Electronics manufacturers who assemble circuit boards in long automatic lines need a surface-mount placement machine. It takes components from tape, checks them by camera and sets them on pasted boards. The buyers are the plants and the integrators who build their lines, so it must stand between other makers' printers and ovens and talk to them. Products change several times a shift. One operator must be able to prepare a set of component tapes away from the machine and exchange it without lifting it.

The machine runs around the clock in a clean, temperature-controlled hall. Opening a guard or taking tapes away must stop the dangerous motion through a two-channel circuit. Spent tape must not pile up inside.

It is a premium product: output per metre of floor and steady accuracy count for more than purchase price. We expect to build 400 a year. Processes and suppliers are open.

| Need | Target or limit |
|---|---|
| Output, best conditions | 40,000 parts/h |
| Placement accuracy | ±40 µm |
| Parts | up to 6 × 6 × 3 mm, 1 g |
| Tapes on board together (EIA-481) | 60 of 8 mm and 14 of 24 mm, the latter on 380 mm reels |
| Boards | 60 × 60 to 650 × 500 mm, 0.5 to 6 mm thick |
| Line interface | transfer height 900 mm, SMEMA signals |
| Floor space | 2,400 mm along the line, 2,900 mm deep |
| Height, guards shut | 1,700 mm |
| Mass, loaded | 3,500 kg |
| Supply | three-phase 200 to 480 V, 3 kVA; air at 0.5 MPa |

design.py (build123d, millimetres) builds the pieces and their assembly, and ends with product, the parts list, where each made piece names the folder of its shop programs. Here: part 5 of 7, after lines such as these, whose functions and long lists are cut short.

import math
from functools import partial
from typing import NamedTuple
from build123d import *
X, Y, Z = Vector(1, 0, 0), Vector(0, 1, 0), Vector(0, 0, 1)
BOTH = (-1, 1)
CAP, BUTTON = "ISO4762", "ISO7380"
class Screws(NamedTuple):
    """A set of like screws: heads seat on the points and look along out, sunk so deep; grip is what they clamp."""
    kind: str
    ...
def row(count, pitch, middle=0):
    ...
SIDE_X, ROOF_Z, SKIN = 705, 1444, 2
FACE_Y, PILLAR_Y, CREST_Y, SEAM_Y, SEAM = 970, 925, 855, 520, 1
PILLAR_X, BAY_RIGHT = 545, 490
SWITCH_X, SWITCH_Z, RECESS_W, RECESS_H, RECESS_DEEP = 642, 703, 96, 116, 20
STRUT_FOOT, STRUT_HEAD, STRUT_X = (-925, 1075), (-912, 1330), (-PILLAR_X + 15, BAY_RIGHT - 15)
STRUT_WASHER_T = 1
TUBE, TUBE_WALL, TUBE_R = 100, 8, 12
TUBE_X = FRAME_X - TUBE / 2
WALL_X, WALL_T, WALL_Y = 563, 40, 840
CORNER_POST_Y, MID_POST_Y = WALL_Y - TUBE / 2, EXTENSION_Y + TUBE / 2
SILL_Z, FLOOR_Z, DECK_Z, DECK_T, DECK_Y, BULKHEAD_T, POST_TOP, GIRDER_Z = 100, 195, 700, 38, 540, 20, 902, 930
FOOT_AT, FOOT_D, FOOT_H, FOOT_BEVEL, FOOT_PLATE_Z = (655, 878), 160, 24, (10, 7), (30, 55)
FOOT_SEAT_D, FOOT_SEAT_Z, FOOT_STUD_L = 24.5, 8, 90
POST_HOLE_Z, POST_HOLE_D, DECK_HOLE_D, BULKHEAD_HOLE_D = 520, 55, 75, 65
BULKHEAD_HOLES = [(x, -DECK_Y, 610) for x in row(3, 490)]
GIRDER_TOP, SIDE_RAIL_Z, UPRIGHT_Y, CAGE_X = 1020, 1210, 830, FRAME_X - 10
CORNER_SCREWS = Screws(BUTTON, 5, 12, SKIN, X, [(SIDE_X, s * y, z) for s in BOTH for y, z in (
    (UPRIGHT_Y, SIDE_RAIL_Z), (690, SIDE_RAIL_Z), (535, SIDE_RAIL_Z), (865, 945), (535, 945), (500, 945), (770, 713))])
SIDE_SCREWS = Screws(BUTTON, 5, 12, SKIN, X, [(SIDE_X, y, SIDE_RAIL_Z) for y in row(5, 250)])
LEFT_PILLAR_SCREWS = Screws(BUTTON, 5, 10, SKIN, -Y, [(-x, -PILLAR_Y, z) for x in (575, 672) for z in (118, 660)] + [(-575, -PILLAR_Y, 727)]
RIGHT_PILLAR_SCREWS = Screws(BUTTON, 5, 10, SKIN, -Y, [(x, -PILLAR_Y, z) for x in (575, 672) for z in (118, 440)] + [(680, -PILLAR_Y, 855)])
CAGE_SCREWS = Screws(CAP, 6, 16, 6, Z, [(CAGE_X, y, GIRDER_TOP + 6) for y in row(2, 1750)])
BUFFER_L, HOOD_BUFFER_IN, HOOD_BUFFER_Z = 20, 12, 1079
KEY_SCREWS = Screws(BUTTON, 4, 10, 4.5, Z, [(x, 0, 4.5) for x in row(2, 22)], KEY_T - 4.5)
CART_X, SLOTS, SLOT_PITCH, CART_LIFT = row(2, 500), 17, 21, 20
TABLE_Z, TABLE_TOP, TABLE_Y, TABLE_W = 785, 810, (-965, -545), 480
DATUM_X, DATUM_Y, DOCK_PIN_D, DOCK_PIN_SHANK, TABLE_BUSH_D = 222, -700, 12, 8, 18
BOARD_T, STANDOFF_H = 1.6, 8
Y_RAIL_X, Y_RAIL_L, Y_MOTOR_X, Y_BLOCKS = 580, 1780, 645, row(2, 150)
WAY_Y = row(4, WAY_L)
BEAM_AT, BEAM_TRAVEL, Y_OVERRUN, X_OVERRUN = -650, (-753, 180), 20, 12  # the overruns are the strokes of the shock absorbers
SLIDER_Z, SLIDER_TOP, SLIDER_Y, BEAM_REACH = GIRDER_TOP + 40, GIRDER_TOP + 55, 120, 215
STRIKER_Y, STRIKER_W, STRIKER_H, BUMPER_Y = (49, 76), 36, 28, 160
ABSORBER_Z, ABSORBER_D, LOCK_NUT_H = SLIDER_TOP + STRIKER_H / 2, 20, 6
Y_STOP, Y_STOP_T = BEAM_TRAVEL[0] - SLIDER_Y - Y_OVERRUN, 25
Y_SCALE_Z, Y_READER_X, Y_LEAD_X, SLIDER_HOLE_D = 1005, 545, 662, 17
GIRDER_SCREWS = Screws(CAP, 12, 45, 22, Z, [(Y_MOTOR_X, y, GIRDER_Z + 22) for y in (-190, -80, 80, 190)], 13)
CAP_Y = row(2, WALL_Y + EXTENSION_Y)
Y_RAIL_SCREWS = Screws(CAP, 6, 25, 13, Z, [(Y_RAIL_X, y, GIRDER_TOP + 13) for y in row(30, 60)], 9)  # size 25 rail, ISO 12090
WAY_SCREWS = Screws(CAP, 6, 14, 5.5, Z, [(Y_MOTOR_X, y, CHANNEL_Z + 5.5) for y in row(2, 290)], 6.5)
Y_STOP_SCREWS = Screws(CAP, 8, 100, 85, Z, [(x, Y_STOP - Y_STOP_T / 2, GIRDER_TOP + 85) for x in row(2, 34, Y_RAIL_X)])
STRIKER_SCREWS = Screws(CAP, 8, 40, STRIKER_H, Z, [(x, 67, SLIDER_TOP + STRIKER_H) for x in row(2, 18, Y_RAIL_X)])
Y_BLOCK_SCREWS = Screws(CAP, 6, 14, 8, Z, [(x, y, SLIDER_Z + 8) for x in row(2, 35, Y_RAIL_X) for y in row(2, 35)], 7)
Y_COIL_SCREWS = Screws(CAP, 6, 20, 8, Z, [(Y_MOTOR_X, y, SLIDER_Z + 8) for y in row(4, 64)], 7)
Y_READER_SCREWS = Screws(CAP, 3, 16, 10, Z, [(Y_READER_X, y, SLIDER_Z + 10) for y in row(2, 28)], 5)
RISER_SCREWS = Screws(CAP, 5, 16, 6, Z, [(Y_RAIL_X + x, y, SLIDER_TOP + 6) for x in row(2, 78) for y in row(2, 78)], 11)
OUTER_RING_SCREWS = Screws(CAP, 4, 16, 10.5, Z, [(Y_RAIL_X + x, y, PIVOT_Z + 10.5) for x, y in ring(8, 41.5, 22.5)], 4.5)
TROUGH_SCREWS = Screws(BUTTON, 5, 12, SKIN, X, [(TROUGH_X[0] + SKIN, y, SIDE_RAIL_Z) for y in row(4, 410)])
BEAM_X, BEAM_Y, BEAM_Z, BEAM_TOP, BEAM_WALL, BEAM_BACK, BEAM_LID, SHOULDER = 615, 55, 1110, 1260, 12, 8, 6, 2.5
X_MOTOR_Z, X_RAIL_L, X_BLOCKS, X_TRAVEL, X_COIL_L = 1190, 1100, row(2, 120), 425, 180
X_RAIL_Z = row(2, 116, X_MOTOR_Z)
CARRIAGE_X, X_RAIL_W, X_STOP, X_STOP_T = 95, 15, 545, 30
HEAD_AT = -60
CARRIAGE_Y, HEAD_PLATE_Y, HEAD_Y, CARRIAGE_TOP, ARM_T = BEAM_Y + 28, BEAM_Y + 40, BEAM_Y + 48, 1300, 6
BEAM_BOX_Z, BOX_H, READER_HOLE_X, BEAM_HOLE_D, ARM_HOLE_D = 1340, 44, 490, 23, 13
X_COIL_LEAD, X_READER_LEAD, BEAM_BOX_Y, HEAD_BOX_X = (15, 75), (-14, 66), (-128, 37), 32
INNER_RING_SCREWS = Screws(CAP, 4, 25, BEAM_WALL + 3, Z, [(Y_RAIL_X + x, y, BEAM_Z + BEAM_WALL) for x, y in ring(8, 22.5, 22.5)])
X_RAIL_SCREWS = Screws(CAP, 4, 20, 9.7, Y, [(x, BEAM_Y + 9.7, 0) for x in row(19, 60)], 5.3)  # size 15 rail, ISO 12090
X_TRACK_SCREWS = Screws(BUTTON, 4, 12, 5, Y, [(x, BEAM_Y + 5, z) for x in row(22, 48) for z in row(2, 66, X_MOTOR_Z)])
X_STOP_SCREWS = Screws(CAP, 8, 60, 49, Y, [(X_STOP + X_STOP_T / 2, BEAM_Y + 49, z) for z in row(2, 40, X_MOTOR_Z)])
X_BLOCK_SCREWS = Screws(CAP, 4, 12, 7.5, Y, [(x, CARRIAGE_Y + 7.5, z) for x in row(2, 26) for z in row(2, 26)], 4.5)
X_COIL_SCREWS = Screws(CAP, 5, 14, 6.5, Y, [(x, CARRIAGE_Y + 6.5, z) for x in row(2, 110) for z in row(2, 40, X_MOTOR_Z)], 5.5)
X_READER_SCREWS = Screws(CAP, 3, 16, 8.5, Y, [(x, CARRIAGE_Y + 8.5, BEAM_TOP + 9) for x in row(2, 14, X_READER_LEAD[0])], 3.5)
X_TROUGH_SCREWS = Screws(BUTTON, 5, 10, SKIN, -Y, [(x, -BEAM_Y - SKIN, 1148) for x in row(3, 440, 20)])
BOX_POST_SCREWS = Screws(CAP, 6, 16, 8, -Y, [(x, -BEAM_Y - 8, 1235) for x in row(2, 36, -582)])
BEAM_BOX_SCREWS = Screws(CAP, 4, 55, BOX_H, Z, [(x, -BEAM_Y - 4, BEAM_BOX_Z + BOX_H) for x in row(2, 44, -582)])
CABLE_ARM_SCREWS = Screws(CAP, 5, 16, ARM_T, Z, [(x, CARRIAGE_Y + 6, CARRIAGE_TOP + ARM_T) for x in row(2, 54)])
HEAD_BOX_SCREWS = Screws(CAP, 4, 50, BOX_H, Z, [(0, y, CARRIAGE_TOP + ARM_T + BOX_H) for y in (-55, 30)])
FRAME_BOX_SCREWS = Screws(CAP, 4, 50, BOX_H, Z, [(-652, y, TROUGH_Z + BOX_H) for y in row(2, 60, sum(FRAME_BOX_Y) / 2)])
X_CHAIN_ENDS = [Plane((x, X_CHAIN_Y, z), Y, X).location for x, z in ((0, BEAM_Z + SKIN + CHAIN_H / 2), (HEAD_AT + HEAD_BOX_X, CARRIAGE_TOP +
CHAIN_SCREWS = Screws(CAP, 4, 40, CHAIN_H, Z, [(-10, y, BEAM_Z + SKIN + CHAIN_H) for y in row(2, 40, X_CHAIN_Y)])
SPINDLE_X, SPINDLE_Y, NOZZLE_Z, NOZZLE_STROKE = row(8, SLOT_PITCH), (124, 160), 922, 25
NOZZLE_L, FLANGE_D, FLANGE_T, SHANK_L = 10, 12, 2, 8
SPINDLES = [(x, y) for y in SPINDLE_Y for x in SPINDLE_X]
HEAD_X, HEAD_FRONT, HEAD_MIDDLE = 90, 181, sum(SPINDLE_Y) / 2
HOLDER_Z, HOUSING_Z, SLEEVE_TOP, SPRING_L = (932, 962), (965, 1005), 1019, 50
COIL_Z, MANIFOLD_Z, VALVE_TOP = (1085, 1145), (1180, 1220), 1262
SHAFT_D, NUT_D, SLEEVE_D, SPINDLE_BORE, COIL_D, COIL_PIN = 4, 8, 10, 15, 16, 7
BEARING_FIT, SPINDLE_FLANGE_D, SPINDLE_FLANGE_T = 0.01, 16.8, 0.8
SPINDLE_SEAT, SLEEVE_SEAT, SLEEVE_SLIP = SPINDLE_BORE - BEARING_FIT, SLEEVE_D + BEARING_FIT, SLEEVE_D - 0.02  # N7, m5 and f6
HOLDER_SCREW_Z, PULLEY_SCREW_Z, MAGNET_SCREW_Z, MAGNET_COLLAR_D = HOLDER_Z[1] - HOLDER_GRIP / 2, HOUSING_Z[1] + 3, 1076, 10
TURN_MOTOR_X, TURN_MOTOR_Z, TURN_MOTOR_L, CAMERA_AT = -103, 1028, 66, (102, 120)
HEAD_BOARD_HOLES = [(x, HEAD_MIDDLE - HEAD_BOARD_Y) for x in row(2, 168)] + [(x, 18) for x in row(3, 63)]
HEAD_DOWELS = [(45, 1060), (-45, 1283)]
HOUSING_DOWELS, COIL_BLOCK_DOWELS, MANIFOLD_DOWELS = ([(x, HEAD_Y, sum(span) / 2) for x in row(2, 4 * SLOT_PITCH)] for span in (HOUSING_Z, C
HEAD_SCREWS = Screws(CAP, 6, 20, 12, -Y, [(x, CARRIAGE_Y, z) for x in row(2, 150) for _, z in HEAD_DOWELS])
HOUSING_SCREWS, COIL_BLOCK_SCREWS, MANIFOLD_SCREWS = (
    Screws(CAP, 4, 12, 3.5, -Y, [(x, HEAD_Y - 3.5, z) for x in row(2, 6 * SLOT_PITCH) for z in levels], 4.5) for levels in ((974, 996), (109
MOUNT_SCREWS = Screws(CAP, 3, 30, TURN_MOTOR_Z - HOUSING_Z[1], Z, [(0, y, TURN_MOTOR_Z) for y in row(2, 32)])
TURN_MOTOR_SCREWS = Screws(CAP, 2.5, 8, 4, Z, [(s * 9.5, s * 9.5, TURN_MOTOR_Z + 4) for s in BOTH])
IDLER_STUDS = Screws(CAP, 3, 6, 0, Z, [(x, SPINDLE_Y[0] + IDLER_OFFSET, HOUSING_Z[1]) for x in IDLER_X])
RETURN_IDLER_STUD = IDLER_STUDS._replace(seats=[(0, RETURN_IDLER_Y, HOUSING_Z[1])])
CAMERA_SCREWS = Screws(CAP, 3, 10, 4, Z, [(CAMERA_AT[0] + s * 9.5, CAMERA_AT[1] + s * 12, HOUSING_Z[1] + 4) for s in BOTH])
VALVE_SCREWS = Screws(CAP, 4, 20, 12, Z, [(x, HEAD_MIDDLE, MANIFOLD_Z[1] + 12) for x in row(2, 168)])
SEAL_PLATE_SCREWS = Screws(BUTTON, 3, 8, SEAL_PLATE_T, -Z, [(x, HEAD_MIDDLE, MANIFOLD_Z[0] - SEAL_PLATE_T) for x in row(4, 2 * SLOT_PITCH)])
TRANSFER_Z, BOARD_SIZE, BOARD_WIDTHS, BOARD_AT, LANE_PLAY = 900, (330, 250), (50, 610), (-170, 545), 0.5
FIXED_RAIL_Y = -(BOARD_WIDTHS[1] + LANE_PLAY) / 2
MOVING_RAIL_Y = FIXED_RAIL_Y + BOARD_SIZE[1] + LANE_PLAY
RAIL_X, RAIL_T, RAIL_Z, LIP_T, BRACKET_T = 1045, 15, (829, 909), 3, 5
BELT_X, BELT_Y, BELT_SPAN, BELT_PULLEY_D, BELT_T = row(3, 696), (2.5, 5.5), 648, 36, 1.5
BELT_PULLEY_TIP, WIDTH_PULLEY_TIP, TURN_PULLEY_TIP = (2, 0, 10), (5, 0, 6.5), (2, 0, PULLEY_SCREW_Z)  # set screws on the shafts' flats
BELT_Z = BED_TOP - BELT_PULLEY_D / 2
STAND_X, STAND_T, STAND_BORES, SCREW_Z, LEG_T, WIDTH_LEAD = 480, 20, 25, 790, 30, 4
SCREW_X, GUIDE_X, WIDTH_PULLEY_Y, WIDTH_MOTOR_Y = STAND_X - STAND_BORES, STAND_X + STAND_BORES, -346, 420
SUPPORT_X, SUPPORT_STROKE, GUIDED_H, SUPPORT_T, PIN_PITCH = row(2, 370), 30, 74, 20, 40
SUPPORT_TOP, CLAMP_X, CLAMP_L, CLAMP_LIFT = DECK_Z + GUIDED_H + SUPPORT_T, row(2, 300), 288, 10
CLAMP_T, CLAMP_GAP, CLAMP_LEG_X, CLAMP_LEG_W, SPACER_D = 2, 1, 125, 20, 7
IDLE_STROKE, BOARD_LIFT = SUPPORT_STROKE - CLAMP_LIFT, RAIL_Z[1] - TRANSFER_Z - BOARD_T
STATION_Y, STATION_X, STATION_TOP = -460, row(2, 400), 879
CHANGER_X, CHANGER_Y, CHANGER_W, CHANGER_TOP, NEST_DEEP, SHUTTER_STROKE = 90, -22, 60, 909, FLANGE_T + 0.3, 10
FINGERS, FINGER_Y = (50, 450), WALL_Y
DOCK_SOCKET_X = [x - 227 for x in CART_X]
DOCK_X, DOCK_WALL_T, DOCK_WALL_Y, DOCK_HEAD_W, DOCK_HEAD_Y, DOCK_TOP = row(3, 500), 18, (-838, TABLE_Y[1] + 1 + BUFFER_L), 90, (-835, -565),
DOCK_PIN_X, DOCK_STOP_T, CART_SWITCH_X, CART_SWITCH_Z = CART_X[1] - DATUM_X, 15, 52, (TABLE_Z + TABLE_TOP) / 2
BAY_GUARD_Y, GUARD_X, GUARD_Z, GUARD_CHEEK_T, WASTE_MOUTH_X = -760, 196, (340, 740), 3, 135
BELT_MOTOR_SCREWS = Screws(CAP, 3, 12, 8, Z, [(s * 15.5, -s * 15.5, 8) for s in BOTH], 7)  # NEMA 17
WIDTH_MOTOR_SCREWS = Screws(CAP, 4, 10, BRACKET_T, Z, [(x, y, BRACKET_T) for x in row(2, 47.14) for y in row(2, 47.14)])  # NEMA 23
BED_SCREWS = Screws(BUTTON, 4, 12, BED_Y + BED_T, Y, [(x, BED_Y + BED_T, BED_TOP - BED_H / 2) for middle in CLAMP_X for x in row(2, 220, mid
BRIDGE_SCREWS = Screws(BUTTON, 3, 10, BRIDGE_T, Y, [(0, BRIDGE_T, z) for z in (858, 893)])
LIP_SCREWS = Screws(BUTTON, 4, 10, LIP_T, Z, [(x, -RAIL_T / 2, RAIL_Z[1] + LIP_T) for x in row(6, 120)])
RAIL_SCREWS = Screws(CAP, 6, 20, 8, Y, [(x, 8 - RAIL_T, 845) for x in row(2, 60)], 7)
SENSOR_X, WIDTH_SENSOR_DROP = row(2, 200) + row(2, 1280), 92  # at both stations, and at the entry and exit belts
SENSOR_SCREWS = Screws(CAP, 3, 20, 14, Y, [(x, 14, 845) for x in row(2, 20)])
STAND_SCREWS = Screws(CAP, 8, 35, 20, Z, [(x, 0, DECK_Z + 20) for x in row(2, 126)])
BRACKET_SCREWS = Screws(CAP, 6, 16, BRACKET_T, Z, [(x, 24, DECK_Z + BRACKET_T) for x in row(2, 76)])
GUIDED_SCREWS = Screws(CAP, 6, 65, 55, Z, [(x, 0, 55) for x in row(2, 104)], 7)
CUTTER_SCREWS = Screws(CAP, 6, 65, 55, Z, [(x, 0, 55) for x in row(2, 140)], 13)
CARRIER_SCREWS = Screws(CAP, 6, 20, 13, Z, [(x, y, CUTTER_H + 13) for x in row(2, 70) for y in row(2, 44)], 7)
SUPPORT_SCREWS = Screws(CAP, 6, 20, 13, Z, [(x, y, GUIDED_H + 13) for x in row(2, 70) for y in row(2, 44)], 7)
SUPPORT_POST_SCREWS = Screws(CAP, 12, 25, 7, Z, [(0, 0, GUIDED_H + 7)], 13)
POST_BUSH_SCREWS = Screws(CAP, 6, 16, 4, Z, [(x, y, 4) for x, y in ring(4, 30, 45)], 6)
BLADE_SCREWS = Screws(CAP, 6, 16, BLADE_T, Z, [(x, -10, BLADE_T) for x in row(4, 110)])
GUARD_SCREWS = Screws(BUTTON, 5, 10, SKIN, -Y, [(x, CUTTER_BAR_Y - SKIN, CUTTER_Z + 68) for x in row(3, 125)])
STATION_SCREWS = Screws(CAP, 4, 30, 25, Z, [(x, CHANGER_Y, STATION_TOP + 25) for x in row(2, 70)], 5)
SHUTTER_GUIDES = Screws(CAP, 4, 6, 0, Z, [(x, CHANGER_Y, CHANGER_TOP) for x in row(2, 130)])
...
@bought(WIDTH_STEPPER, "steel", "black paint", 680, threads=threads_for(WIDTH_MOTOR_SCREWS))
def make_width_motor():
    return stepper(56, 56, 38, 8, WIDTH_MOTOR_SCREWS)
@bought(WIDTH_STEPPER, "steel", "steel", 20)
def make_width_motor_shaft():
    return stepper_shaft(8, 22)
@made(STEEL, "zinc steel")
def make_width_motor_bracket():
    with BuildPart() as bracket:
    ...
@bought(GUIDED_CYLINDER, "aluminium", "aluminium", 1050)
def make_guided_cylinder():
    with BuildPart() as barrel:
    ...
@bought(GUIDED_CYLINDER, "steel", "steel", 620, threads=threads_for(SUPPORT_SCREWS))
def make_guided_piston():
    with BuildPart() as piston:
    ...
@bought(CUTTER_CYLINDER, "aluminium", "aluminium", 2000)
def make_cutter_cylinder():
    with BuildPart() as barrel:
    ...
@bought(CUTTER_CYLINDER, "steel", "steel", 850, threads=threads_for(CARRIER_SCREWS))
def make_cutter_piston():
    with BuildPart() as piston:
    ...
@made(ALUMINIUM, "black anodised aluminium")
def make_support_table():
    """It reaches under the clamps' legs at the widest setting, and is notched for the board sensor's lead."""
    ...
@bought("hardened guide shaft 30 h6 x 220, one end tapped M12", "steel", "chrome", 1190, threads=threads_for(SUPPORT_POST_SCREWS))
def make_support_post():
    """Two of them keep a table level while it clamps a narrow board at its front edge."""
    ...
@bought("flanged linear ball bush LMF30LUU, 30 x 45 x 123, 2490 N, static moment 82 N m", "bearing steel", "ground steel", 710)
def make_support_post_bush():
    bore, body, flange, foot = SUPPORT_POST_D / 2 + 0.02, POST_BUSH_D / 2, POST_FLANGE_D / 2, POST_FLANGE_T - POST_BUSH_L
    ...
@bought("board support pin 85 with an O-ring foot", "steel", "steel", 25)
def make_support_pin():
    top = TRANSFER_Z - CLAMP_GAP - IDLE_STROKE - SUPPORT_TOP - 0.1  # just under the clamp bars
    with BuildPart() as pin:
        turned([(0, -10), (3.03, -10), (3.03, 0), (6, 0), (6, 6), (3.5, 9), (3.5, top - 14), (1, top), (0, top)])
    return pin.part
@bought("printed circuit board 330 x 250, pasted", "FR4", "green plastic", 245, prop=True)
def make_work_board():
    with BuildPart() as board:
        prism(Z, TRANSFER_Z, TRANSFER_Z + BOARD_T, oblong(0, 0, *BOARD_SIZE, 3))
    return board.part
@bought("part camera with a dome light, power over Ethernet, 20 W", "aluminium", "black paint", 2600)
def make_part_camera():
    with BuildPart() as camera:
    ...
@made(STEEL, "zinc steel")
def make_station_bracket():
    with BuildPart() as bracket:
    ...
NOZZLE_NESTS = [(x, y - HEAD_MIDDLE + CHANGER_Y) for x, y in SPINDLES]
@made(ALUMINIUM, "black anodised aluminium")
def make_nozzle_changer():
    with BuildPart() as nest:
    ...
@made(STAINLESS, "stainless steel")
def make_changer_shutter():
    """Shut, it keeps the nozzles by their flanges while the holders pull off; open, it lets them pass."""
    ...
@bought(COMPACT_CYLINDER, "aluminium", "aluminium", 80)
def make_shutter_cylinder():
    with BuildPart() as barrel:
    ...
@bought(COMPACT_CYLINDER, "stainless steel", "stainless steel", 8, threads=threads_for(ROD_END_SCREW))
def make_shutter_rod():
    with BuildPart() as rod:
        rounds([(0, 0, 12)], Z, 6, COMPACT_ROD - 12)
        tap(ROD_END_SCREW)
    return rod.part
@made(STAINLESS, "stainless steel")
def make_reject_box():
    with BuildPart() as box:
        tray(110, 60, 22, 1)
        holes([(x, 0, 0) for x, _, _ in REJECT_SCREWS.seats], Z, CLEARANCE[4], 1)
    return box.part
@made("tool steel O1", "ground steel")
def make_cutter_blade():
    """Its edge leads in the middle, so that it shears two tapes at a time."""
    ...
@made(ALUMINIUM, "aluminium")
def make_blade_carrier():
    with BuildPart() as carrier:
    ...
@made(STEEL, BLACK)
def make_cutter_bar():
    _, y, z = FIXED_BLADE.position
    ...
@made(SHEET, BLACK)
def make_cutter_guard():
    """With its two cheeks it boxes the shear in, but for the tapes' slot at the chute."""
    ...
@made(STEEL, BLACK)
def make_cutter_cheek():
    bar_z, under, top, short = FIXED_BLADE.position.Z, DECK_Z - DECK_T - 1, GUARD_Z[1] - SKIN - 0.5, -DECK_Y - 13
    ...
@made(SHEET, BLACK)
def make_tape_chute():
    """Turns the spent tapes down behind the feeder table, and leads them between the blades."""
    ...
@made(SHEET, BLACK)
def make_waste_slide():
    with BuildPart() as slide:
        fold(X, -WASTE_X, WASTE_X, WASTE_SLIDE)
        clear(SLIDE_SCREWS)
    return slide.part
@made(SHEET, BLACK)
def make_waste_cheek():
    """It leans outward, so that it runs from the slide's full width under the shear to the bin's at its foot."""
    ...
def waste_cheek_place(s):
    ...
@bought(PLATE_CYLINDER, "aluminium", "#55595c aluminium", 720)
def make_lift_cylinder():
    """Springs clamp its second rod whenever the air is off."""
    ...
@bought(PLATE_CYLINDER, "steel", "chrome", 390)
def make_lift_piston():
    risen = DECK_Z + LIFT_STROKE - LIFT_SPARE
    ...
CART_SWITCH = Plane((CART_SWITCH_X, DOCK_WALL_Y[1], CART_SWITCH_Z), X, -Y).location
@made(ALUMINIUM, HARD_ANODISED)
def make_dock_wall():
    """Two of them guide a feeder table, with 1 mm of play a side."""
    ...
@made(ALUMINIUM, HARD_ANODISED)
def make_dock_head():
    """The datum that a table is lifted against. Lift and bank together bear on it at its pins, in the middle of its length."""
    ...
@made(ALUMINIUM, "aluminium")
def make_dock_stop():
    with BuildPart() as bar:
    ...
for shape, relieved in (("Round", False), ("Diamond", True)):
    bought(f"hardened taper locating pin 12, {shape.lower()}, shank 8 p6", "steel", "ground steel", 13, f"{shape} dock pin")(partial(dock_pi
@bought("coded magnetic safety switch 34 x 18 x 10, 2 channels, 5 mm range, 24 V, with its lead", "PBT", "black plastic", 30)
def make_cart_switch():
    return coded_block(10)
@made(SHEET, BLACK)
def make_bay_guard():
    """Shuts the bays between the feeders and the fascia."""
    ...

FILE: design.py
@bought("cart socket box, 24 V 5 A and CAN", "PA6", "black plastic", 70)
def make_dock_socket():
    with BuildPart() as socket:
        prism(Y, -FINGER_Y - 30, -FINGER_Y, oblong(0, DECK_Z - 35, 40, 70, 3))
        clear(DOCK_SOCKET_SCREWS)
    return socket.part


# ---- Electrical chassis
def unit_screws(name):
    length, width, _, _ = UNITS[name]
    size = (8, 12) if name == "Transformer" else (5, 10)
    return Screws(CAP, *size, 4, Z, [(x, y, 4) for x in row(2, length + 18) for y in row(2, width - 24)])


@made(STEEL, "zinc steel")
def make_chassis():
    with BuildPart() as chassis:
        prism(Z, FLOOR_Z, CHASSIS_Z, oblong(0, 0, 2 * CHASSIS_X, 2 * CHASSIS_Y, 5))
        blocks([(x, 0, FLOOR_Z) for middle in row(2, 660) for x in row(12, 20, middle)], 8, 140, 2 * CHASSIS_T, CUT)  # air inlets
        clear(CHASSIS_SCREWS)
        tap(*[at_each(unit_screws(name), [Pos(*spot, CHASSIS_Z) for spot in UNITS[name][3]]) for name in UNITS], through=CHASSIS_T)
        tap(standoff_studs(IO_BOARD, IO_BOARD_HOLES), EARTH_SCREWS, through=CHASSIS_T)
    return chassis.part


def ports(name):
    blocks([(x, y, UNITS[name][2] + PORT_H / 2) for x, y in PORTS[name].values()], 66 if name == "Servo amplifier" else 32, 18, PORT_H)


def cased_unit(name, fins=0):
    length, width, height, _ = UNITS[name]
    with BuildPart() as case:
        prism(Z, 0, 4, oblong(0, 0, length + 36, width, 3))
        prism(Z, 4, height, oblong(0, 0, length, width, 3))
        if fins:
            blocks([(x, s * width / 2, height / 2) for s in BOTH for x in row(fins, (length - 20) / fins)], 5, 16, height - 30, CUT)
        ports(name)
        clear(unit_screws(name))
    return case.part


@bought("three-phase transformer 3 kVA, taps 200 to 480 V, 200 V out, with 690 V terminals, mains filter and a breaker set to the tap's current", "steel", "#5a6066 paint", 62000)
def make_transformer():
    length, width, height, _ = UNITS["Transformer"]
    with BuildPart() as transformer:
        prism(Z, 0, 4, oblong(0, 0, length + 36, width, 3))
        blocks([(0, 0, 22), (0, 0, height - 18)], length, 110, 36)
        for x in row(3, 94):
            prism(Z, 40, height - 36, oblong(x, 0, 88, width - 40, 25))
        ports("Transformer")
        clear(unit_screws("Transformer"))
    return transformer.part


@bought("three-axis servo amplifier 200 V, 5 A rated and 15 A peak an axis, with dynamic brake", "aluminium", "#33383c paint", 6500)
def make_servo_amplifier():
    return cased_unit("Servo amplifier", 10)


@bought("enclosed power supply 200 V to 24 V 40 A with a 30 A output and fused outputs of 3 and 8 A", "aluminium", "aluminium", 3200)
def make_power_supply():
    return cased_unit("Power supply", 12)


@bought("breaker box with a 10 A three-pole breaker and a motor protection switch set to 1.8 A", "PC", "grey plastic", 900)
def make_breaker_box():
    return cased_unit("Breaker box")


@bought("safety controller with 8 two-channel inputs, monitored reset, twin contactors for 3 x 200 V 18 A and for 24 V 40 A, and fused 24 V outputs",
        "PA6", "#d9b61f plastic", 2600)
def make_safety_contactor():
    return cased_unit("Safety contactor")


@bought("industrial computer with motion and vision cards, 24 V 120 W", "aluminium", "#8a8f94 paint", 7000)
def make_computer():
    return cased_unit("Computer", 12)


@bought("dry vane vacuum pump 100 L/min, 200 V three-phase 400 W", "cast iron", "#44607a paint", 19000)
def make_vacuum_pump():
    length, width, height, _ = UNITS["Vacuum pump"]
    with BuildPart() as pump:
        prism(Z, 0, 4, oblong(0, 0, length + 36, width, 3))
        block(-45, 45, -80, 80, 4, height)
        rounds([(0, -width / 2, 85)], Y, length - 14, width)
        rounds([(0, y, 85) for y in row(8, 14, -45)], Y, length, 5)
        ports("Vacuum pump")
        clear(unit_screws("Vacuum pump"))
    return pump.part


@bought("valve terminal of 12 bistable valves 5/2 with regulators, a dump valve for one zone, whose plug alone also feeds the coils of two valves, 16 inputs and CAN, 24 V 8 W",
        "aluminium", "aluminium", 2600)
def make_valve_terminal():
    return cased_unit("Valve terminal", 12)


@made("FR4", "green plastic")
def make_conveyor_board():
    with BuildPart() as board:
        bare_board(IO_BOARD_W, IO_BOARD_H, IO_BOARD_HOLES)
        drive_socket_pegs(*IO_SOCKETS["drive supply"][2])
    return board.part


# ---- Putting it together
PLACES, BODIES, ORDER = {}, {"frame": []}, []
JOINS, JOINTS, STOPS, LOOPS, COUPLES, FOLLOWERS, SPRINGS, SLINGS, DRIVES, TOOLS, HARNESSES = ([] for _ in range(11))
EARTHED = {}
HERE = Location()

class Bench:
    """A group that is being built: its origin, the body that it belongs to, and its steps in order."""

    def __init__(self, origin=HERE, body="frame", steps=None):
        self.origin, self.body, self.steps = origin, body, [] if steps is None else steps

    def at(self, place=HERE, body=None):
        """The same group, seen from another origin or for another body."""
        return Bench(self.origin * place, body or self.body, self.steps)

    def aside(self, place=HERE, body=None):
        return Bench(self.origin * place, body or self.body)

    def point(self, *p):
        return [round(v, 4) for v in point(self.origin, p)]

    def way(self, way):
        return list(heading(self.origin, way))

    def copy(self, name, place=HERE, body=None):
        PLACES.setdefault(name, []).append(self.origin * place)
        copy = f"{name}-{len(PLACES[name])}"
        BODIES.setdefault(body or self.body, []).append(copy)
        return copy

    def step(self, copies, way):
        """way: where it comes from, a list of moves from its place outward, or how it is put in place."""
        how = {"in_place": way} if isinstance(way, str) else {"path": [self.way(w) for w in way]} if isinstance(way, list) else {"from": self.way(way), "travel": 2600}
        self.steps.append({"put": list(copies), **(how if self.steps else {})})

    def put(self, name, place=HERE, way=Z, **joins):
        """One copy; weld=[...], press=[...] and so on name what it is joined to."""
        return self.several(name, [place], way, **joins)[0]

    def several(self, name, places, way=Z, **joins):
        copies = [self.copy(name, place) for place in places]
        self.step(copies, way)
        JOINS.extend([copy, other, kind] for kind, others in joins.items() for other in others for copy in copies)
        return copies

    def unit(self, names, place=HERE, way=Z, moving=None, **joins):
        """The parts of one bought unit; the last may belong to a moving body."""
        copies = [self.copy(name, place, moving if name == names[-1] else None) for name in names]
        self.step(copies, way)
        JOINS.extend([copies[0], other, kind] for kind, others in joins.items() for other in others)
        return copies

    def screw(self, *sets, clearance=2, way=()):
        for s in sets:
            name = f"{'Cap' if s.kind == CAP else 'Button'} screw M{s.d}x{s.length}"
            PIECES[name], MAKERS[name] = {"bought": f"{s.kind} M{s.d}x{s.length}"}, partial(make_screw, s.kind, s.d, s.length)
            copies = self.several(name, [facing(p, s.out) for p in s.seats], [s.out * (s.length + s.sunk + clearance), *way])
        return copies

    def set_screws(self, d, length, tips, out, way=None):
        name = f"Set screw M{d}x{length}"
        PIECES[name], MAKERS[name] = {"bought": f"ISO4026 M{d}x{length}"}, partial(make_set_screw, d, length)
        return self.several(name, [facing(Vector(p) + out * length, out) for p in tips], way or [out * (length + 1)])

    def nuts(self, d, spots, out, way=None):
        name = f"Nut M{d}"
        PIECES[name], MAKERS[name] = {"bought": f"ISO4032 M{d}"}, partial(make_nut, d)
        return self.several(name, [facing(p, out) for p in spots], way or [out * 30])

    def clinch_nuts(self, sheet, *sets):
        for s in sets:
            self.several("Clinch nut", [facing(p - s.out * SKIN, -s.out) for p in mouths(s)], [s.out * -10], press=[sheet])

    def rivet_nuts(self, tube, *sets):
        for s in sets:
            self.several("Rivet nut", [facing(p, s.out) for p in mouths(s)], [s.out * 20], crimp=[tube])

    def grommets(self, name, wall, spots, out, way=()):
        self.several(f"{name} grommet", [facing(p, out) for p in spots], [out * 45, *way], press=[wall])

    def earth_stud(self, name, on, way=()):
        foot, out, _ = EARTH_STUDS[name]
        EARTHED.setdefault(name, []).append(self.put("Earth stud", facing(foot, out), [out * 20, *way], weld=[on]))
        self.nuts(6, [Vector(foot) + out * 2.5], out)

    def fit(self, group, name, way=Z):
        self.steps.append({"group": name, "steps": group.steps})
        self.step(["@" + name], way)

    def joint(self, name, kind, at, axis, limits=None, **more):
        """The body of that name moves on this one."""
        JOINTS.append({"name": name, "type": kind, "on": self.body, "moves": name, "at": self.point(*at), "axis": self.way(axis),
                       **({"range": list(limits)} if limits else {}), **more})

    def board(self, name, place, spots):
        out = heading(place, Z)
        self.several("Standoff", [place * Pos(x, y, -STANDOFF_H) for x, y in spots], [out * 10])
        board = self.put(name, place, out)
        self.screw(moved(Screws(CAP, 3, 6, BOARD_T, Z, [(x, y, BOARD_T) for x, y in spots]), place))
        return board

    def device(self, names, place):
        """A panel device with its nut."""
        out = heading(place, Z)
        copies = self.unit(names, place, out)
        self.put("Panel nut", place, [out * -32])
        return copies[0]


def drive(joint, by, rated, peak, speed, **more):
    DRIVES.append({"joint": joint, "by": list(by), "rated": rated, "peak": peak, "speed": speed, **more})


def stop(joint, at, *between):
    STOPS.append({"joint": joint, "at": at, "between": list(between)})


def on_front(x, y, z):
    return Plane((x, y, z), X, -Y).location


def copies(name):
    piece = MAKERS[name]()
    return [place * piece for place in PLACES[name]]


def build_base(machine, halves):
    floor = machine.put("Base floor")
    machine.earth_stud("floor", floor)
    bulkheads = [half.put("Bulkhead", way=-Y, weld=[floor]) for half in halves.values()]
    machine.several("Lacing bar", [Pos(x, 0, 0) for x in LACING_X], weld=bulkheads)
    deck = machine.put("Deck", weld=bulkheads)
    walls, corner_posts, middle_posts = [], [], []
    for half in halves.values():
        wall = half.put("Base wall", way=X, weld=[floor, deck, *bulkheads])
        sill = half.put("Sill", way=X, weld=[wall])
        middle = half.several("Middle post", [Pos(0, s * MID_POST_Y, 0) for s in BOTH], X, weld=[wall, sill])
        half.earth_stud("waist rail", half.put("Waist rail", way=X, weld=middle))
        corner = half.several("Corner post", [Pos(0, s * CORNER_POST_Y, 0) for s in BOTH], X, weld=[wall, sill])
        for y, turn, *posts in zip(CAP_Y, (Pos(0, 0, sum(FOOT_PLATE_Z)) * Rot(180, 0, 0), HERE), corner, middle):
            half.put("Wall cap", Pos(0, y, 0), weld=[wall, *posts])
            half.put("Foot plate", turn, X, weld=posts[:1])
        half.earth_stud("post", corner[0])
        walls.append(wall)
        corner_posts.append(corner)
        middle_posts.append(middle)
    for k, half in enumerate(halves.values()):
        half.several("Cutter cheek", [Pos(x + s * (GUARD_X - GUARD_CHEEK_T / 2), 0, 0) for x in CART_X for s in BOTH], -Y, weld=bulkheads[k:k + 1])
        half.put("Cutter bar", way=-Y, weld=walls)
        half.several("Dock guide", [Pos(s * 523, -FINGER_Y - 20, 0) for s in BOTH], -Y, weld=[deck])
        for x, _, z in LEFT_PILLAR_SCREWS.seats + RIGHT_PILLAR_SCREWS.seats:
            side = k if x > 0 else 1 - k
            half.put("Cover stay", Pos(x, 0, z), -Y, weld=[walls[side] if abs(x) < WALL_X + WALL_T else corner_posts[side][x < 0]])
    machine.grommets("Deck", deck, [(x, y, DECK_Z) for x, y in DECK_HOLES], Z)
    for half, bulkhead, corner, middle in zip(halves.values(), bulkheads, corner_posts, middle_posts):
        half.grommets("Bulkhead", bulkhead, BULKHEAD_HOLES[:2], -Y)
        ways = [(post, y, POST_HOLE_Z) for post, y in zip(corner + middle, row(2, 2 * CORNER_POST_Y) + row(2, 2 * MID_POST_Y))]
        for post, y, z in (*ways, (corner[0], -CORNER_POST_Y, SWITCH_Z)):
            for s in BOTH:
                half.grommets("Post", post, [(TUBE_X, y + s * TUBE / 2, z)], Y * s, [X * 200])
    feet = [(a * FOOT_AT[0], b * FOOT_AT[1]) for a in BOTH for b in BOTH]
    for x, y in feet:
        machine.nuts(24, [(x, y, FOOT_PLATE_Z[1])], Z, [Z * 5, Y * math.copysign(200, y)])
        machine.set_screws(24, FOOT_STUD_L, [(x, y, FOOT_SEAT_Z)], Z, [Z * -FOOT_STUD_L])
        machine.put("Levelling foot", Pos(x, y, 0), [Z * -FOOT_H])


def fit_chassis(machine):
    got, rack = {}, machine.aside()
    rack.put("Chassis")
    for name, (*_, spots) in UNITS.items():
        places = [Pos(*spot, CHASSIS_Z) for spot in spots]
        got[name] = rack.several(name, places)
        rack.screw(at_each(unit_screws(name), places))
    rack.board("Conveyor board", IO_BOARD, IO_BOARD_HOLES)
    rack.screw(EARTH_SCREWS)
    machine.fit(rack, "electrical chassis", [Z * 12, X * 1300])
    machine.screw(CHASSIS_SCREWS)


def build_rail(rail, side, tables):
    """One conveyor rail with its three belts, and a clamp for each of the support tables."""
    rail.put("Conveyor rail")
    spacers = rail.several("Bed spacer", [facing(p, Y) for p in mouths(at_each(BED_SCREWS, BEDS))], Y)
    bars = [rail.at(place, f"{side} clamp {k}").put("Clamp bar", way=Y) for k, place in enumerate(CLAMPS, 1)]
    rail.several("Belt bed", BEDS, Y)
    rail.screw(at_each(BED_SCREWS, BEDS))
    for k, (x, motor_place, idler_spot) in enumerate(zip(BELT_X, BELT_MOTORS, BELT_IDLERS.seats), 1):
        name, follower = f"{side} belt {k}", f"{side} idler {k}"
        motor = rail.unit(["Belt motor", "Belt motor shaft"], motor_place, -Y, moving=name)
        rail.screw(moved(BELT_MOTOR_SCREWS, motor_place))
        pulley = rail.at(body=name).put("Belt pulley", motor_place, Y)
        rail.at(motor_place, name).set_screws(3, 4, [BELT_PULLEY_TIP], X, [X * 40])
        idler = rail.unit(["Belt idler stud", "Belt idler"], facing(idler_spot, Y), Y, moving=follower)[1]  # its eccentric tightens the belt
        loop = rail.put("Conveyor belt", Pos(x, 0, 0), "wound")  # laid over the flanges while the eccentric is slack
        forward = Y if side == "front" else -Y
        rail.joint(name, "hinge", motor_place.position, forward)
        rail.joint(follower, "hinge", idler_spot, forward)
        COUPLES.append({"follows": follower, "drive": name, "between": [idler, pulley], "belt": loop})
        drive(name, motor, 0.3, 0.42, 1300)
    rail.several("Belt bridge", BRIDGES, Y)
    lip = rail.put("Clamp lip")
    rail.screw(at_each(BRIDGE_SCREWS, BRIDGES), LIP_SCREWS)
    for k, (place, bar, table) in enumerate(zip(CLAMPS, bars, tables), 1):
        name = f"{side} clamp {k}"
        rail.at(place).joint(name, "slide", (0, CLAMP_T / 2, BELT_Z), Z, (0, CLAMP_LIFT))
        stop(name, 0, bar, spacers[2 + 2 * k])
        stop(name, CLAMP_LIFT, bar, lip)
        FOLLOWERS.append({"joint": name, "between": [bar, table], "toward": -1})


def fit_guided_cylinder(bench, name, way, speed, names=("Guided cylinder", "Guided piston"), screws=GUIDED_SCREWS, force=560):
    cylinder = bench.unit(names, way=way, moving=name)
    bench.screw(screws)
    bench.joint(name, "slide", (0, 0, 40), Z, (0, SUPPORT_STROKE))
    drive(name, cylinder, force, force, speed)  # 560 N: 40 mm piston at 0.5 MPa, less friction
    return bench.at(body=name)


def fit_conveyor(machine):
    rail_y, board_y, tables = MOVING_RAIL_Y, (FIXED_RAIL_Y + MOVING_RAIL_Y) / 2, []
    for k, place in enumerate(SUPPORTS, 1):
        lifted = fit_guided_cylinder(machine.at(place), f"support table {k}", Z, 100)
        machine.at(place).several("Support post bush", SUPPORT_POSTS)
        machine.at(place).screw(at_each(POST_BUSH_SCREWS, SUPPORT_POSTS))
        table = lifted.aside()
        tables.append(table.put("Support table", HERE if k == 1 else HALF_TURN))
        table.several("Support post", SUPPORT_POSTS, -Z)
        table.screw(at_each(SUPPORT_POST_SCREWS, SUPPORT_POSTS))
        lifted.fit(table, f"support table {k} with posts")  # the posts' screws are tightened once the posts run in their bushes
        lifted.screw(SUPPORT_SCREWS)
        # The pins are set by hand for each board, and taken out before the rail is narrowed.
        lifted.several("Support pin", [Pos(s * 2 * PIN_PITCH, n * PIN_PITCH, GUIDED_H + SUPPORT_T) for s in BOTH for n in (-6, -4)], rests=tables[-1:])

    lane = machine.aside()
    moving = lane.at(Pos(0, rail_y, 0) * HALF_TURN, "rail width")
    build_rail(moving, "rear", tables[::-1])
    moving.put("Loop bracket", way=-Z)
    moving.screw(LOOP_BRACKET_SCREWS)
    legs = moving.several("Rail leg", [Pos(-s * STAND_X, 0, 0) for s in BOTH], -Y)
    moving.screw(at_each(RAIL_SCREWS, [Pos(s * STAND_X, 0, 0) for s in BOTH]))
    in_leg = lambda x: facing((x, rail_y + RAIL_T, SCREW_Z), Y)
    names, screws, shafts = ("left width screw", "right width screw"), [], []
    for s, leg, name in zip(BOTH, legs, names):
        lane.at(body=moving.body).put("Guide bush", in_leg(s * GUIDE_X), -Y, press=[leg])
        nut, screw = lane.copy("Width nut", in_leg(s * SCREW_X), moving.body), lane.copy("Width screw", Pos(s * SCREW_X, 0, 0), name)
        lane.step([nut, screw], -Y)
        JOINS.append([nut, leg, "glue"])
        shafts.append(lane.put("Guide shaft", Pos(s * GUIDE_X, 0, 0), Y))
        lane.joint(name, "hinge", (s * SCREW_X, 0, SCREW_Z), Y)
        COUPLES.append({"follows": name, "drive": moving.body, "ratio": -360 / WIDTH_LEAD, "between": [screw, nut], "unit": True})
        screws.append(screw)
    travel = [width - BOARD_SIZE[1] for width in BOARD_WIDTHS]
    collar = lane.put("Width stop collar", facing((GUIDE_X, rail_y + RAIL_T + travel[0], SCREW_Z), -Y), -Y, clamp=shafts[1:])
    for k, place in enumerate(STANDS):
        hand, out = k % 2, Y * BOTH[k // 2]
        race = facing((BOTH[hand] * SCREW_X, BETWEEN_STANDS[k // 2], SCREW_Z), -out)
        outer, inner = lane.unit(["Screw outer ring", "Screw inner ring"], race, out, moving=names[hand])
        JOINS.append([inner, screws[hand], "press"])
        stand = lane.put("Conveyor stand", place, out, press=[outer, shafts[hand]])
    lane.put("Width sensor", STANDS[-1] * WIDTH_SENSOR, [Y * -30, X * 200])  # it sees the rail's leg come home to the stand
    lane.screw(moved(SENSOR_SCREWS, STANDS[-1] * WIDTH_SENSOR))
    hubs = [lane.at(on_front(s * SCREW_X, WIDTH_PULLEY_Y, SCREW_Z), name) for s, name in zip(BOTH, names)]
    pulleys = [hub.put("Width pulley") for hub in hubs]
    for hub in hubs:
        hub.set_screws(4, 6, [WIDTH_PULLEY_TIP], X, [X * 20])
    # The endless belt goes on with the pulleys, and the left screw drives its own nut as the right one does
    COUPLES[-2] = {"follows": names[0], "drive": names[1], "between": pulleys, "belt": lane.put("Width belt", way="wound")}
    lane.at(body=names[1]).put("Width coupling", WIDTH_BRACKET * WIDTH_MOTOR, Y)
    fixed = lane.aside(Pos(0, FIXED_RAIL_Y, 0))
    build_rail(fixed, "front", tables)
    fixed.several("Board sensor", [Pos(x, 0, 0) for x in SENSOR_X], Y)
    fixed.screw(at_each(SENSOR_SCREWS, [Pos(x, 0, 0) for x in SENSOR_X]))
    lane.fit(fixed, "fixed rail")
    lane.screw(at_each(RAIL_SCREWS, [Pos(s * STAND_X, FIXED_RAIL_Y, 0) for s in BOTH]), clearance=20)
    machine.fit(lane, "conveyor")
    machine.screw(at_each(STAND_SCREWS, STANDS))
    mount = machine.aside(WIDTH_BRACKET)
    mount.put("Width motor bracket")
    motor = mount.unit(["Width motor", "Width motor shaft"], WIDTH_MOTOR, Y, moving=names[1])
    mount.screw(moved(WIDTH_MOTOR_SCREWS, WIDTH_MOTOR))
    machine.fit(mount, "width motor", [Y * 20, Z * 400])
    machine.screw(moved(BRACKET_SCREWS, WIDTH_BRACKET))
    machine.at(WIDTH_BRACKET * WIDTH_MOTOR, names[1]).set_screws(4, 6, COUPLING_TIPS, X, [X * 20])
    machine.several("Line socket", LINE_BOXES)
    machine.screw(at_each(LINE_SOCKET_SCREWS, LINE_BOXES))
    machine.joint(moving.body, "slide", (GUIDE_X, rail_y, SCREW_Z), Y, travel)
    stop(moving.body, travel[0], legs[1], collar)
    stop(moving.body, travel[1], legs[1], stand)
    drive(moving.body, motor, 450, 600, 30)  # 0.9 N m on a 4 mm lead at 32 %
    for name, x, way, travel in zip(("clamped board", "finished board"), BOARD_AT, (Z, X), (BOARD_LIFT, BOARD_SIZE[0])):
        machine.at(body=name).put("Work board", Pos(x, board_y, 0), X * math.copysign(1, x))
        machine.joint(name, "slide", (x, board_y, TRANSFER_Z), way, (0, travel), loose=True)


def fit_tape_cutter(bay, name):
    """Chute, blades, guard and slide behind one cart. The play of the carrier's screws sets the blades' clearance."""
    cylinder = fit_guided_cylinder(bay.at(CUTTER), name, Z, 100, ("Cutter cylinder", "Cutter piston"), CUTTER_SCREWS, 1390)  # 63 mm piston
    cutter = bay.at(body=cylinder.body)
    cutter.put("Blade carrier", way=-Y)
    cutter.screw(moved(CARRIER_SCREWS, CUTTER))
    cutter.put("Cutter blade", MOVING_BLADE, -Y)
    cutter.screw(moved(BLADE_SCREWS, MOVING_BLADE))
    bay.put("Cutter blade", FIXED_BLADE, -Y)
    bay.screw(moved(BLADE_SCREWS, FIXED_BLADE))
    bay.put("Tape chute")
    funnel = bay.aside()
    funnel.several("Waste cheek", [waste_cheek_place(s) for s in BOTH], weld=[funnel.put("Waste slide")])
    bay.fit(funnel, f"{name} slide", -Y)
    bay.screw(CHUTE_SCREWS, SLIDE_SCREWS)
    bay.put("Cutter guard", way=-Y)
    bay.screw(GUARD_SCREWS)


def fit_nozzle_changer(station, name):
    rack = station.aside()
    nests = rack.put("Nozzle changer")
    cylinder = rack.unit(["Shutter cylinder", "Shutter rod"], SHUTTER_CYLINDER, -X, moving=name)
    rack.screw(moved(COMPACT_SCREWS, SHUTTER_CYLINDER))
    rack.several("Large nozzle", [Pos(x, y, CHANGER_TOP - NEST_DEEP + FLANGE_T - NOZZLE_L) for x, y in NOZZLE_NESTS[:4]], rests=[nests])
    shutter = rack.at(body=name)
    shutter.put("Changer shutter", way=[Z * 40])
    shutter.screw(moved(ROD_END_SCREW, SHUTTER_CYLINDER))
    rack.several("Shutter guide", [Pos(*p) for p in SHUTTER_GUIDES.seats])
    station.fit(rack, name)
    station.screw(STATION_SCREWS)
    station.joint(name, "slide", SHUTTER_CYLINDER.position, -X, (0, SHUTTER_STROKE))
    drive(name, cylinder, 38, 38, 100)  # 12 mm piston at 0.5 MPa, pulling


def fit_dock(dock, name, carts):
    """A wall with its head and its stop, for the carts on those sides of it."""
    frame = dock.aside()
    head = frame.put("Dock head")
    frame.several("Round dock pin" if carts == BOTH else "Diamond dock pin", [Pos(s * DOCK_PIN_X, DATUM_Y, TABLE_TOP) for s in carts], -Z, press=[head])
    frame.put("Dock wall", way=-Z)
    frame.put("Dock stop", HERE if 1 in carts else Pos(0, 2 * DOCK_WALL_Y[1] + DOCK_STOP_T, 0) * HALF_TURN, Y)
    frame.screw(DOCK_HEAD_SCREWS, DOCK_STOP_SCREWS)
    frame.several("Buffer", [facing(DOCK_BUFFERS.seats[s > 0], -Y) for s in carts], [Y * -12, Z * -100])
    if 1 in carts:  # it closes only for a cart that is docked and lifted
        frame.put("Cart switch", CART_SWITCH, X)
        frame.screw(moved(KEY_SCREWS, CART_SWITCH))
    dock.fit(frame, name)
    dock.screw(DOCK_WALL_SCREWS, way=[Z * -400, Y * -500])


def fit_stations(half, side):
    """Tape cutters, part camera, nozzle changer, reject box and docks of one side. Gives the docks' cylinders."""
    for hand, bay in zip(HANDS, BAYS):
        fit_tape_cutter(half.at(bay), f"{side} {hand} tape cutter")
    half.several("Station bracket", STATIONS)
    half.screw(at_each(BRACKET_SCREWS, STATIONS))
    fit_nozzle_changer(half.at(STATIONS[0]), f"{side} changer shutter")
    half.put("Reject box", STATIONS[1] * Pos(0, CHANGER_Y, STATION_TOP))
    sockets = [Pos(x, 0, 0) for x in DOCK_SOCKET_X]
    half.several("Dock socket", sockets, -Y)
    half.screw(moved(REJECT_SCREWS, STATIONS[1]), at_each(DOCK_SOCKET_SCREWS, sockets))
    # The pistons rise 8 more than the bank, before they meet its table
    lifts = [[half.unit(["Lift cylinder", "Lift piston"], place, moving=f"{side} {hand} cart lift") for place in pair] for hand, pair in zip(HANDS, LIFTS)]
    half.screw(at_each(LIFT_SCREWS, LIFTS[0] + LIFTS[1]))
    for k, (place, carts) in enumerate(zip(DOCKS, ((1,), BOTH, (-1,))), 1):
        fit_dock(half.at(place), f"{side} dock {k}", carts)
    half.put("Part camera")
    half.screw(PART_CAMERA_SCREWS)
    return lifts


def fit_girder(half, own, other):
    """One girder with its rail; the blocks of both beams are run on from its ends."""
    girder = half.put("Y girder")  # levelled on shims over the welded caps
    half.screw(at_each(GIRDER_SCREWS, [Pos(0, y, 0) for y in CAP_Y]))
    half.put("Y rail")
    half.screw(Y_RAIL_SCREWS)
    for s, body in ((1, own), (-1, other)):
        for y in reversed(Y_BLOCKS):
            half.at(body=body).put("Y block", Pos(0, s * (BEAM_AT + y), 0), [Y * -420 * s])
    half.put("Y scale", way=[X * -60, Z * 100], glue=[girder])
    for y in WAY_Y:
        half.put("Y magnet way", Pos(0, y, 0))
    half.screw(at_each(WAY_SCREWS, [Pos(0, y, 0) for y in WAY_Y]))


def fit_absorber(bench, axis, tip, toward, nut, out, **joins):
    """A shock absorber that points toward what strikes it; it is screwed in, and locked, from the side that is out."""
    absorber = bench.put(f"{axis} shock absorber", facing(tip, toward), [out * 130], **joins)
    bench.put("Absorber nut", facing(nut, out), [out * 90])
    return absorber


def fit_gantry(half, side):
    y_axis, x_axis = f"{side} Y", f"{side} X"
    beam = half.at(Pos(0, BEAM_AT, 0), y_axis)
    for s, end in zip(BOTH, (beam.at(HALF_TURN), beam)):
        fixed, carried = (bench.at(Pos((s - 1) * Y_RAIL_X, 0, 0)) for bench in (half, beam))
        holder = fixed.put("Y stop")
        fixed.screw(Y_STOP_SCREWS)
        absorber = fit_absorber(fixed, "Y", (Y_RAIL_X, BEAM_TRAVEL[0] - STRIKER_Y[1], ABSORBER_Z), Y, (Y_RAIL_X, Y_STOP - Y_STOP_T, ABSORBER_Z), -Y,
                                glue=[holder])  # medium thread locker
        coil = end.put("Y coil")
        slider = end.put("Y slider")
        end.screw(at_each(Y_BLOCK_SCREWS, [Pos(0, y, 0) for y in Y_BLOCKS]), Y_COIL_SCREWS)
        end.grommets("Slider", slider, [(Y_LEAD_X, 0, SLIDER_TOP)], Z)
        end.put("Y read head", way=[X * -60])
        end.screw(Y_READER_SCREWS)
        end.unit(["Expansion slide base", "Expansion slide top"] if s > 0 else ["Pivot riser"])
        end.screw(RISER_SCREWS)
        end.put("Pivot bearing")
        end.screw(OUTER_RING_SCREWS)
        end.put("Pivot spacer")
        striker = carried.put("Y striker")
        carried.put("Bumper bar")
        carried.screw(STRIKER_SCREWS, mirrored(STRIKER_SCREWS, 1))
        fit_absorber(carried, "Y", (Y_RAIL_X, BEAM_REACH + Y_OVERRUN, ABSORBER_Z), Y, BUMPER_BORE.seats[0], Y)
    travel = [y - BEAM_AT for y in BEAM_TRAVEL]
    half.joint(y_axis, "slide", (0, BEAM_AT, SLIDER_Z), Y, travel)
    stop(y_axis, travel[0], striker, absorber)  # two absorbers take the 115 J of a beam at full speed
    drive(y_axis, ("Y magnet way-1" if side == "front" else "Y magnet way-5", coil), 640, 2000, 2000)  # a coil at each end

    bench = beam.aside()
    section = bench.put("X beam")
    bench.grommets("Beam", section, [(s * READER_HOLE_X, 0, BEAM_Z + BEAM_WALL) for s in BOTH], Z)
    carriage = bench.at(Pos(HEAD_AT, 0, 0), x_axis)
    for z in X_RAIL_Z:
        bench.put("X rail", Pos(0, 0, z), Y)
        bench.screw(moved(X_RAIL_SCREWS, Pos(0, 0, z)))
        for s, x in zip(BOTH, X_BLOCKS):
            carriage.put("X block", Pos(x, 0, z), [X * 700 * s])
    track = bench.put("X magnet track", way=Y)
    bench.screw(X_TRACK_SCREWS)
    bench.put("X scale", glue=[section])
    plate = carriage.aside()
    carrier = plate.put("Carriage plate")
    coil = plate.put("X coil", way=-Y)
    plate.put("X read head", way=-Y)
    plate.screw(X_COIL_SCREWS, X_READER_SCREWS)
    plate.several("Head dowel", [facing((x, HEAD_Y - 18, z), Y) for x, z in HEAD_DOWELS], Y, press=[carrier])
    arm = plate.aside()
    arm.grommets("Arm", arm.put("Cable arm"), [(*lead, CARRIAGE_TOP) for lead in (X_COIL_LEAD, X_READER_LEAD)], -Z)
    plate.fit(arm, f"{side} cable arm")
    plate.put("Head junction box")
    plate.screw(CABLE_ARM_SCREWS, HEAD_BOX_SCREWS)
    wire_carriage(plate, side)
    carriage.fit(plate, f"{side} carriage", Y)
    carriage.screw(at_each(X_BLOCK_SCREWS, X_BLOCK_PLACES))
    for s, turn in zip(BOTH, (Pos(0, 0, 2 * X_MOTOR_Z) * Rot(0, 180, 0), HERE)):
        end = bench.at(turn)
        end.put("X stop", way=Y)
        end.screw(X_STOP_SCREWS)
        absorber = fit_absorber(end, "X", (X_TRAVEL + CARRIAGE_X, X_ABSORBER_Y, X_MOTOR_Z), -X, (X_STOP + X_STOP_T, X_ABSORBER_Y, X_MOTOR_Z), X)
        stop(x_axis, s * X_TRAVEL - HEAD_AT, carrier, absorber)  # it takes the 45 J of a head at full speed
    beam.fit(bench, f"{side} beam")
    beam.screw(INNER_RING_SCREWS, mirrored(INNER_RING_SCREWS))
    trough = beam.aside()
    trough.clinch_nuts(trough.put("X trough"), CHAIN_SCREWS)
    trough.put("Carrier bracket", X_CHAIN_ENDS[0])
    trough.screw(CHAIN_SCREWS)
    beam.fit(trough, f"{side} beam trough", -Y)
    beam.put("Box post", way=-Y)
    beam.screw(X_TROUGH_SCREWS, BOX_POST_SCREWS)
    carriage = beam.at(Pos(HEAD_AT, 0, 0), x_axis)
    head = carriage.aside()
    build_head(head, side)
    carriage.fit(head, f"{side} head", [Y * 30, Z * 450])
    carriage.screw(HEAD_SCREWS)
    beam.joint(x_axis, "slide", (HEAD_AT, CARRIAGE_Y, X_MOTOR_Z), X, [s * X_TRAVEL - HEAD_AT for s in BOTH])
    drive(x_axis, (track, coil), 220, 650, 2500)

def build_spindle(head, name, housing):
    """A sleeve that turns in the housing, and the spline shaft that slides in it; three set screws free them. Gives its pulley and its magnet."""
    sleeve, shaft = head.at(body=f"{name} turn"), head.at(body=f"{name} lift")
    races = [head.unit(["Spindle outer ring", "Spindle inner ring"], facing((0, 0, z), Z * s), [Z * 20 * s], moving=sleeve.body, press=[housing])[1]
             for s, z in zip(BOTH, HOUSING_Z)]
    tube = sleeve.put("Spindle sleeve", way=[Z * -70], press=races[:1])
    sleeve.put("Spindle wave washer", Pos(0, 0, HOUSING_Z[1] + SPINDLE_FLANGE_T), [Z * 20])
    pulley = sleeve.put("Spindle pulley", way=[Z * 20])
    sleeve.set_screws(2, 3, [(0, SLEEVE_SLIP / 2, PULLEY_SCREW_Z)], Y)
    nuts, spline = [sleeve.copy("Spline nut", Pos(0, 0, z)) for z in (HOLDER_Z[1], SLEEVE_TOP - 12)], shaft.copy("Spline shaft")
    head.step([*nuts, spline], [Z * 80])
    JOINS.extend([nut, tube, "glue"] for nut in nuts)
    holder = shaft.put("Nozzle holder", way=[Z * -20])
    cartridge = shaft.put("Nozzle filter", way=[Z * -25], press=[holder])  # held by its O-ring
    tip = shaft.put("Nozzle", Pos(0, 0, NOZZLE_Z), [Z * -15], magnet=[cartridge])
    spring = sleeve.put("Return spring", Pos(0, 0, SLEEVE_TOP), [Z * 200])
    magnet = shaft.put("Lift magnet", way=[Z * 180])
    shaft.set_screws(2, 3, [(0, SHAFT_D / 2, z) for z in (HOLDER_SCREW_Z, MAGNET_SCREW_Z)], Y)
    head.joint(sleeve.body, "hinge", (0, 0, HOUSING_Z[1]), Z)
    sleeve.joint(shaft.body, "slide", (0, 0, HOUSING_Z[1]), Z, (-NOZZLE_STROKE, 0))
    stop(shaft.body, 0, holder, nuts[0])
    stop(shaft.body, -NOZZLE_STROKE, magnet, nuts[1])
    SPRINGS.append({"copy": spring, "from": [sleeve.body, head.point(0, 0, SLEEVE_TOP)], "to": [shaft.body, head.point(0, 0, SLEEVE_TOP + SPRING_L)]})
    TOOLS.append({"on": tip, "at": head.point(0, 0, NOZZLE_Z), "payload_kg": 0.005})  # with the changer's large nozzle in its place
    return pulley, magnet


def build_head(head, side):
    housing = head.put("Spindle housing")
    names = [f"{side} nozzle {k}" for k in range(1, len(SPINDLES) + 1)]
    pulleys, magnets = zip(*[build_spindle(head.at(Pos(x, y, 0) * (HALF_TURN if y < HEAD_MIDDLE else HERE)), name, housing) for name, (x, y) in zip(names, SPINDLES)])
    for k, turn in enumerate(ROWS):
        line, name = head.at(turn), f"{side} turn {k + 1}"
        line.several("Turn idler", [Pos(*spot) for spot in IDLER_STUDS.seats], [Z * 220])  # the rollers turn, and their eccentrics tighten the belt
        line.put("Return idler", Pos(*RETURN_IDLER_STUD.seats[0]), [Z * 220])
        loop = line.put("Turn belt", way="wound")  # endless: dropped over the shafts and laid round the pulleys
        servo = line.aside(TURN_MOTOR)
        servo.put("Turn motor mount")
        motor = servo.unit(["Turn motor", "Turn motor shaft"], moving=name)
        servo.screw(TURN_MOTOR_SCREWS)
        pulley = servo.at(body=name).put("Turn motor pulley", way=-Z)
        servo.at(body=name).set_screws(2, 3, [TURN_PULLEY_TIP], X, [X * 20])
        line.steps.insert(-1, {"group": name, "steps": servo.steps})
        line.steps.insert(-1, {"put": ["@" + name], "from": [0, 0, 1], "travel": 220})
        line.screw(moved(MOUNT_SCREWS, TURN_MOTOR))
        servo.joint(name, "hinge", (0, 0, TURN_MOTOR_Z), Z, (-180, 180))
        drive(name, motor, 0.1, 0.3, 4800)
        group = slice(k * len(SPINDLE_X), (k + 1) * len(SPINDLE_X))
        COUPLES.extend({"follows": f"{spindle} turn", "drive": name, "between": [driven, pulley], "belt": loop} for spindle, driven in zip(names[group], pulleys[group]))
    head.put("Board camera")
    head.screw(CAMERA_SCREWS)
    plate = head.put("Head plate", way=-Y)

    def fasten(dowels, screws):
        head.several("Block dowel", [facing((x, HEAD_PLATE_Y + 0.5, z), Y) for x, _, z in dowels], [Y * -20], press=[plate])
        head.screw(screws)

    fasten(HOUSING_DOWELS, HOUSING_SCREWS)
    coil_block = head.put("Coil block")
    fasten(COIL_BLOCK_DOWELS, COIL_BLOCK_SCREWS)
    coils = head.several("Lift coil", [Pos(x, y, 0) for x, y in SPINDLES], glue=[coil_block])
    for k, (name, coil, magnet) in enumerate(zip(names, coils, magnets)):
        drive(f"{name} lift", (coil, magnet), 6, 18, 1000, **{"with": f"{side} turn {k // len(SPINDLE_X) + 1}"})
    board = head.board("Head board", HEAD_BOARD, HEAD_BOARD_HOLES)
    JOINS.extend([coil, board, "solder"] for coil in coils)
    seals = head.aside()
    seals.put("Vacuum manifold")
    seals.several("Seal bush", [Pos(x, y, MANIFOLD_Z[0]) for x, y in SPINDLES], -Z)
    seals.put("Seal plate", way=-Z)
    seals.screw(SEAL_PLATE_SCREWS)
    head.fit(seals, f"{side} manifold")
    fasten(MANIFOLD_DOWELS, MANIFOLD_SCREWS)
    head.put("Valve bank")
    head.screw(VALVE_SCREWS)


def fit_cover_frame(machine, halves):
    cage, rails, tubes = machine.aside(), [], []
    for half in (cage, cage.at(HALF_TURN)):
        rails.append(half.put("Frame top rail", way=X, weld=beams if rails else []))
        if len(rails) == 1:
            beams = [part.put(name, weld=rails) for part in (cage, cage.at(HALF_TURN)) for name in ("Roof beam", "Hinge beam")]
        uprights = half.several("Frame upright", [Pos(0, s * UPRIGHT_Y, 0) for s in BOTH], X, weld=rails[-1:])
        tubes.append((half, half.put("Frame side rail", way=X, weld=uprights), uprights))
        half.put("Frame foot", way=X, weld=uprights)
    in_tubes = only(CORNER_SCREWS, lambda x, y, z: z == SIDE_RAIL_Z)
    for half, side_rail, uprights in tubes:
        half.rivet_nuts(side_rail, only(in_tubes, lambda x, y, z: abs(y) < UPRIGHT_Y), SIDE_SCREWS, moved(TROUGH_SCREWS, HALF_TURN))
        for s, upright in zip(BOTH, uprights):
            half.rivet_nuts(upright, only(in_tubes, lambda x, y, z: y == s * UPRIGHT_Y))
    for side, half in zip(SIDES, (cage, cage.at(HALF_TURN))):
        trough = half.aside()
        trough.clinch_nuts(trough.put("Y trough"), FRAME_BOX_SCREWS)
        half.fit(trough, f"{side} trough", [X * 100, Z * -400])
        half.screw(TROUGH_SCREWS)
        half.put("Frame junction box", way=[Z * 30, X * 120])
        half.screw(FRAME_BOX_SCREWS)
    machine.fit(cage, "cover frame")
    machine.screw(*both_halves(CAGE_SCREWS))
    for side, half in halves.items():
        beam = half.at(Pos(0, BEAM_AT, 0), f"{side} Y")
        beam.put("Beam junction box")
        beam.screw(BEAM_BOX_SCREWS)


def fit_gas_spring(corner, side, s):
    """By its foot, to the cheek of the left (-1) or right (1) corner."""
    x, cheek, tube = STRUT_X[s > 0], (-PILLAR_X, BAY_RIGHT)[s > 0], f"{side} {('left', 'right')[s > 0]} strut"
    strut = corner.at(Plane((x, *STRUT_FOOT), X, Vector(0, *STRUT_HEAD) - Vector(0, *STRUT_FOOT)).location, tube)
    corner.put("Strut washer", facing((cheek, *STRUT_FOOT), X * -s), X * -s)
    strut.unit(["Gas spring tube", "Gas spring rod"], way=X * -s, moving=f"{tube} rod")
    corner.put("Strut foot pin", facing((cheek - s * STRUT_WASHER_T, *STRUT_FOOT), X * -s), X * -s)
    corner.nuts(5, [(cheek + s * SKIN, *STRUT_FOOT)], X * s)
    corner.joint(tube, "hinge", (x, *STRUT_FOOT), X)
    strut.joint(f"{tube} rod", "slide", (0, 0, 200), Z, (-5, 175))
    LOOPS.append({"between": [f"{tube} rod", f"{side} hood"], "at": corner.point(x, *STRUT_HEAD), "axis": corner.way(X)})


def fit_hood_buffer(corner, cheek, s):
    """On a lug of the left (-1) or right (1) corner's cheek."""
    lug = corner.at(Pos((-PILLAR_X, BAY_RIGHT)[s > 0], SKIN - FACE_Y + BUFFER_L, HOOD_BUFFER_Z) * Rot(0, 90 + 90 * s, 0))
    lug.put("Buffer lug", way=X, weld=[cheek])
    return lug.put("Buffer", facing((HOOD_BUFFER_IN, 0, 0), -Y), -Y)
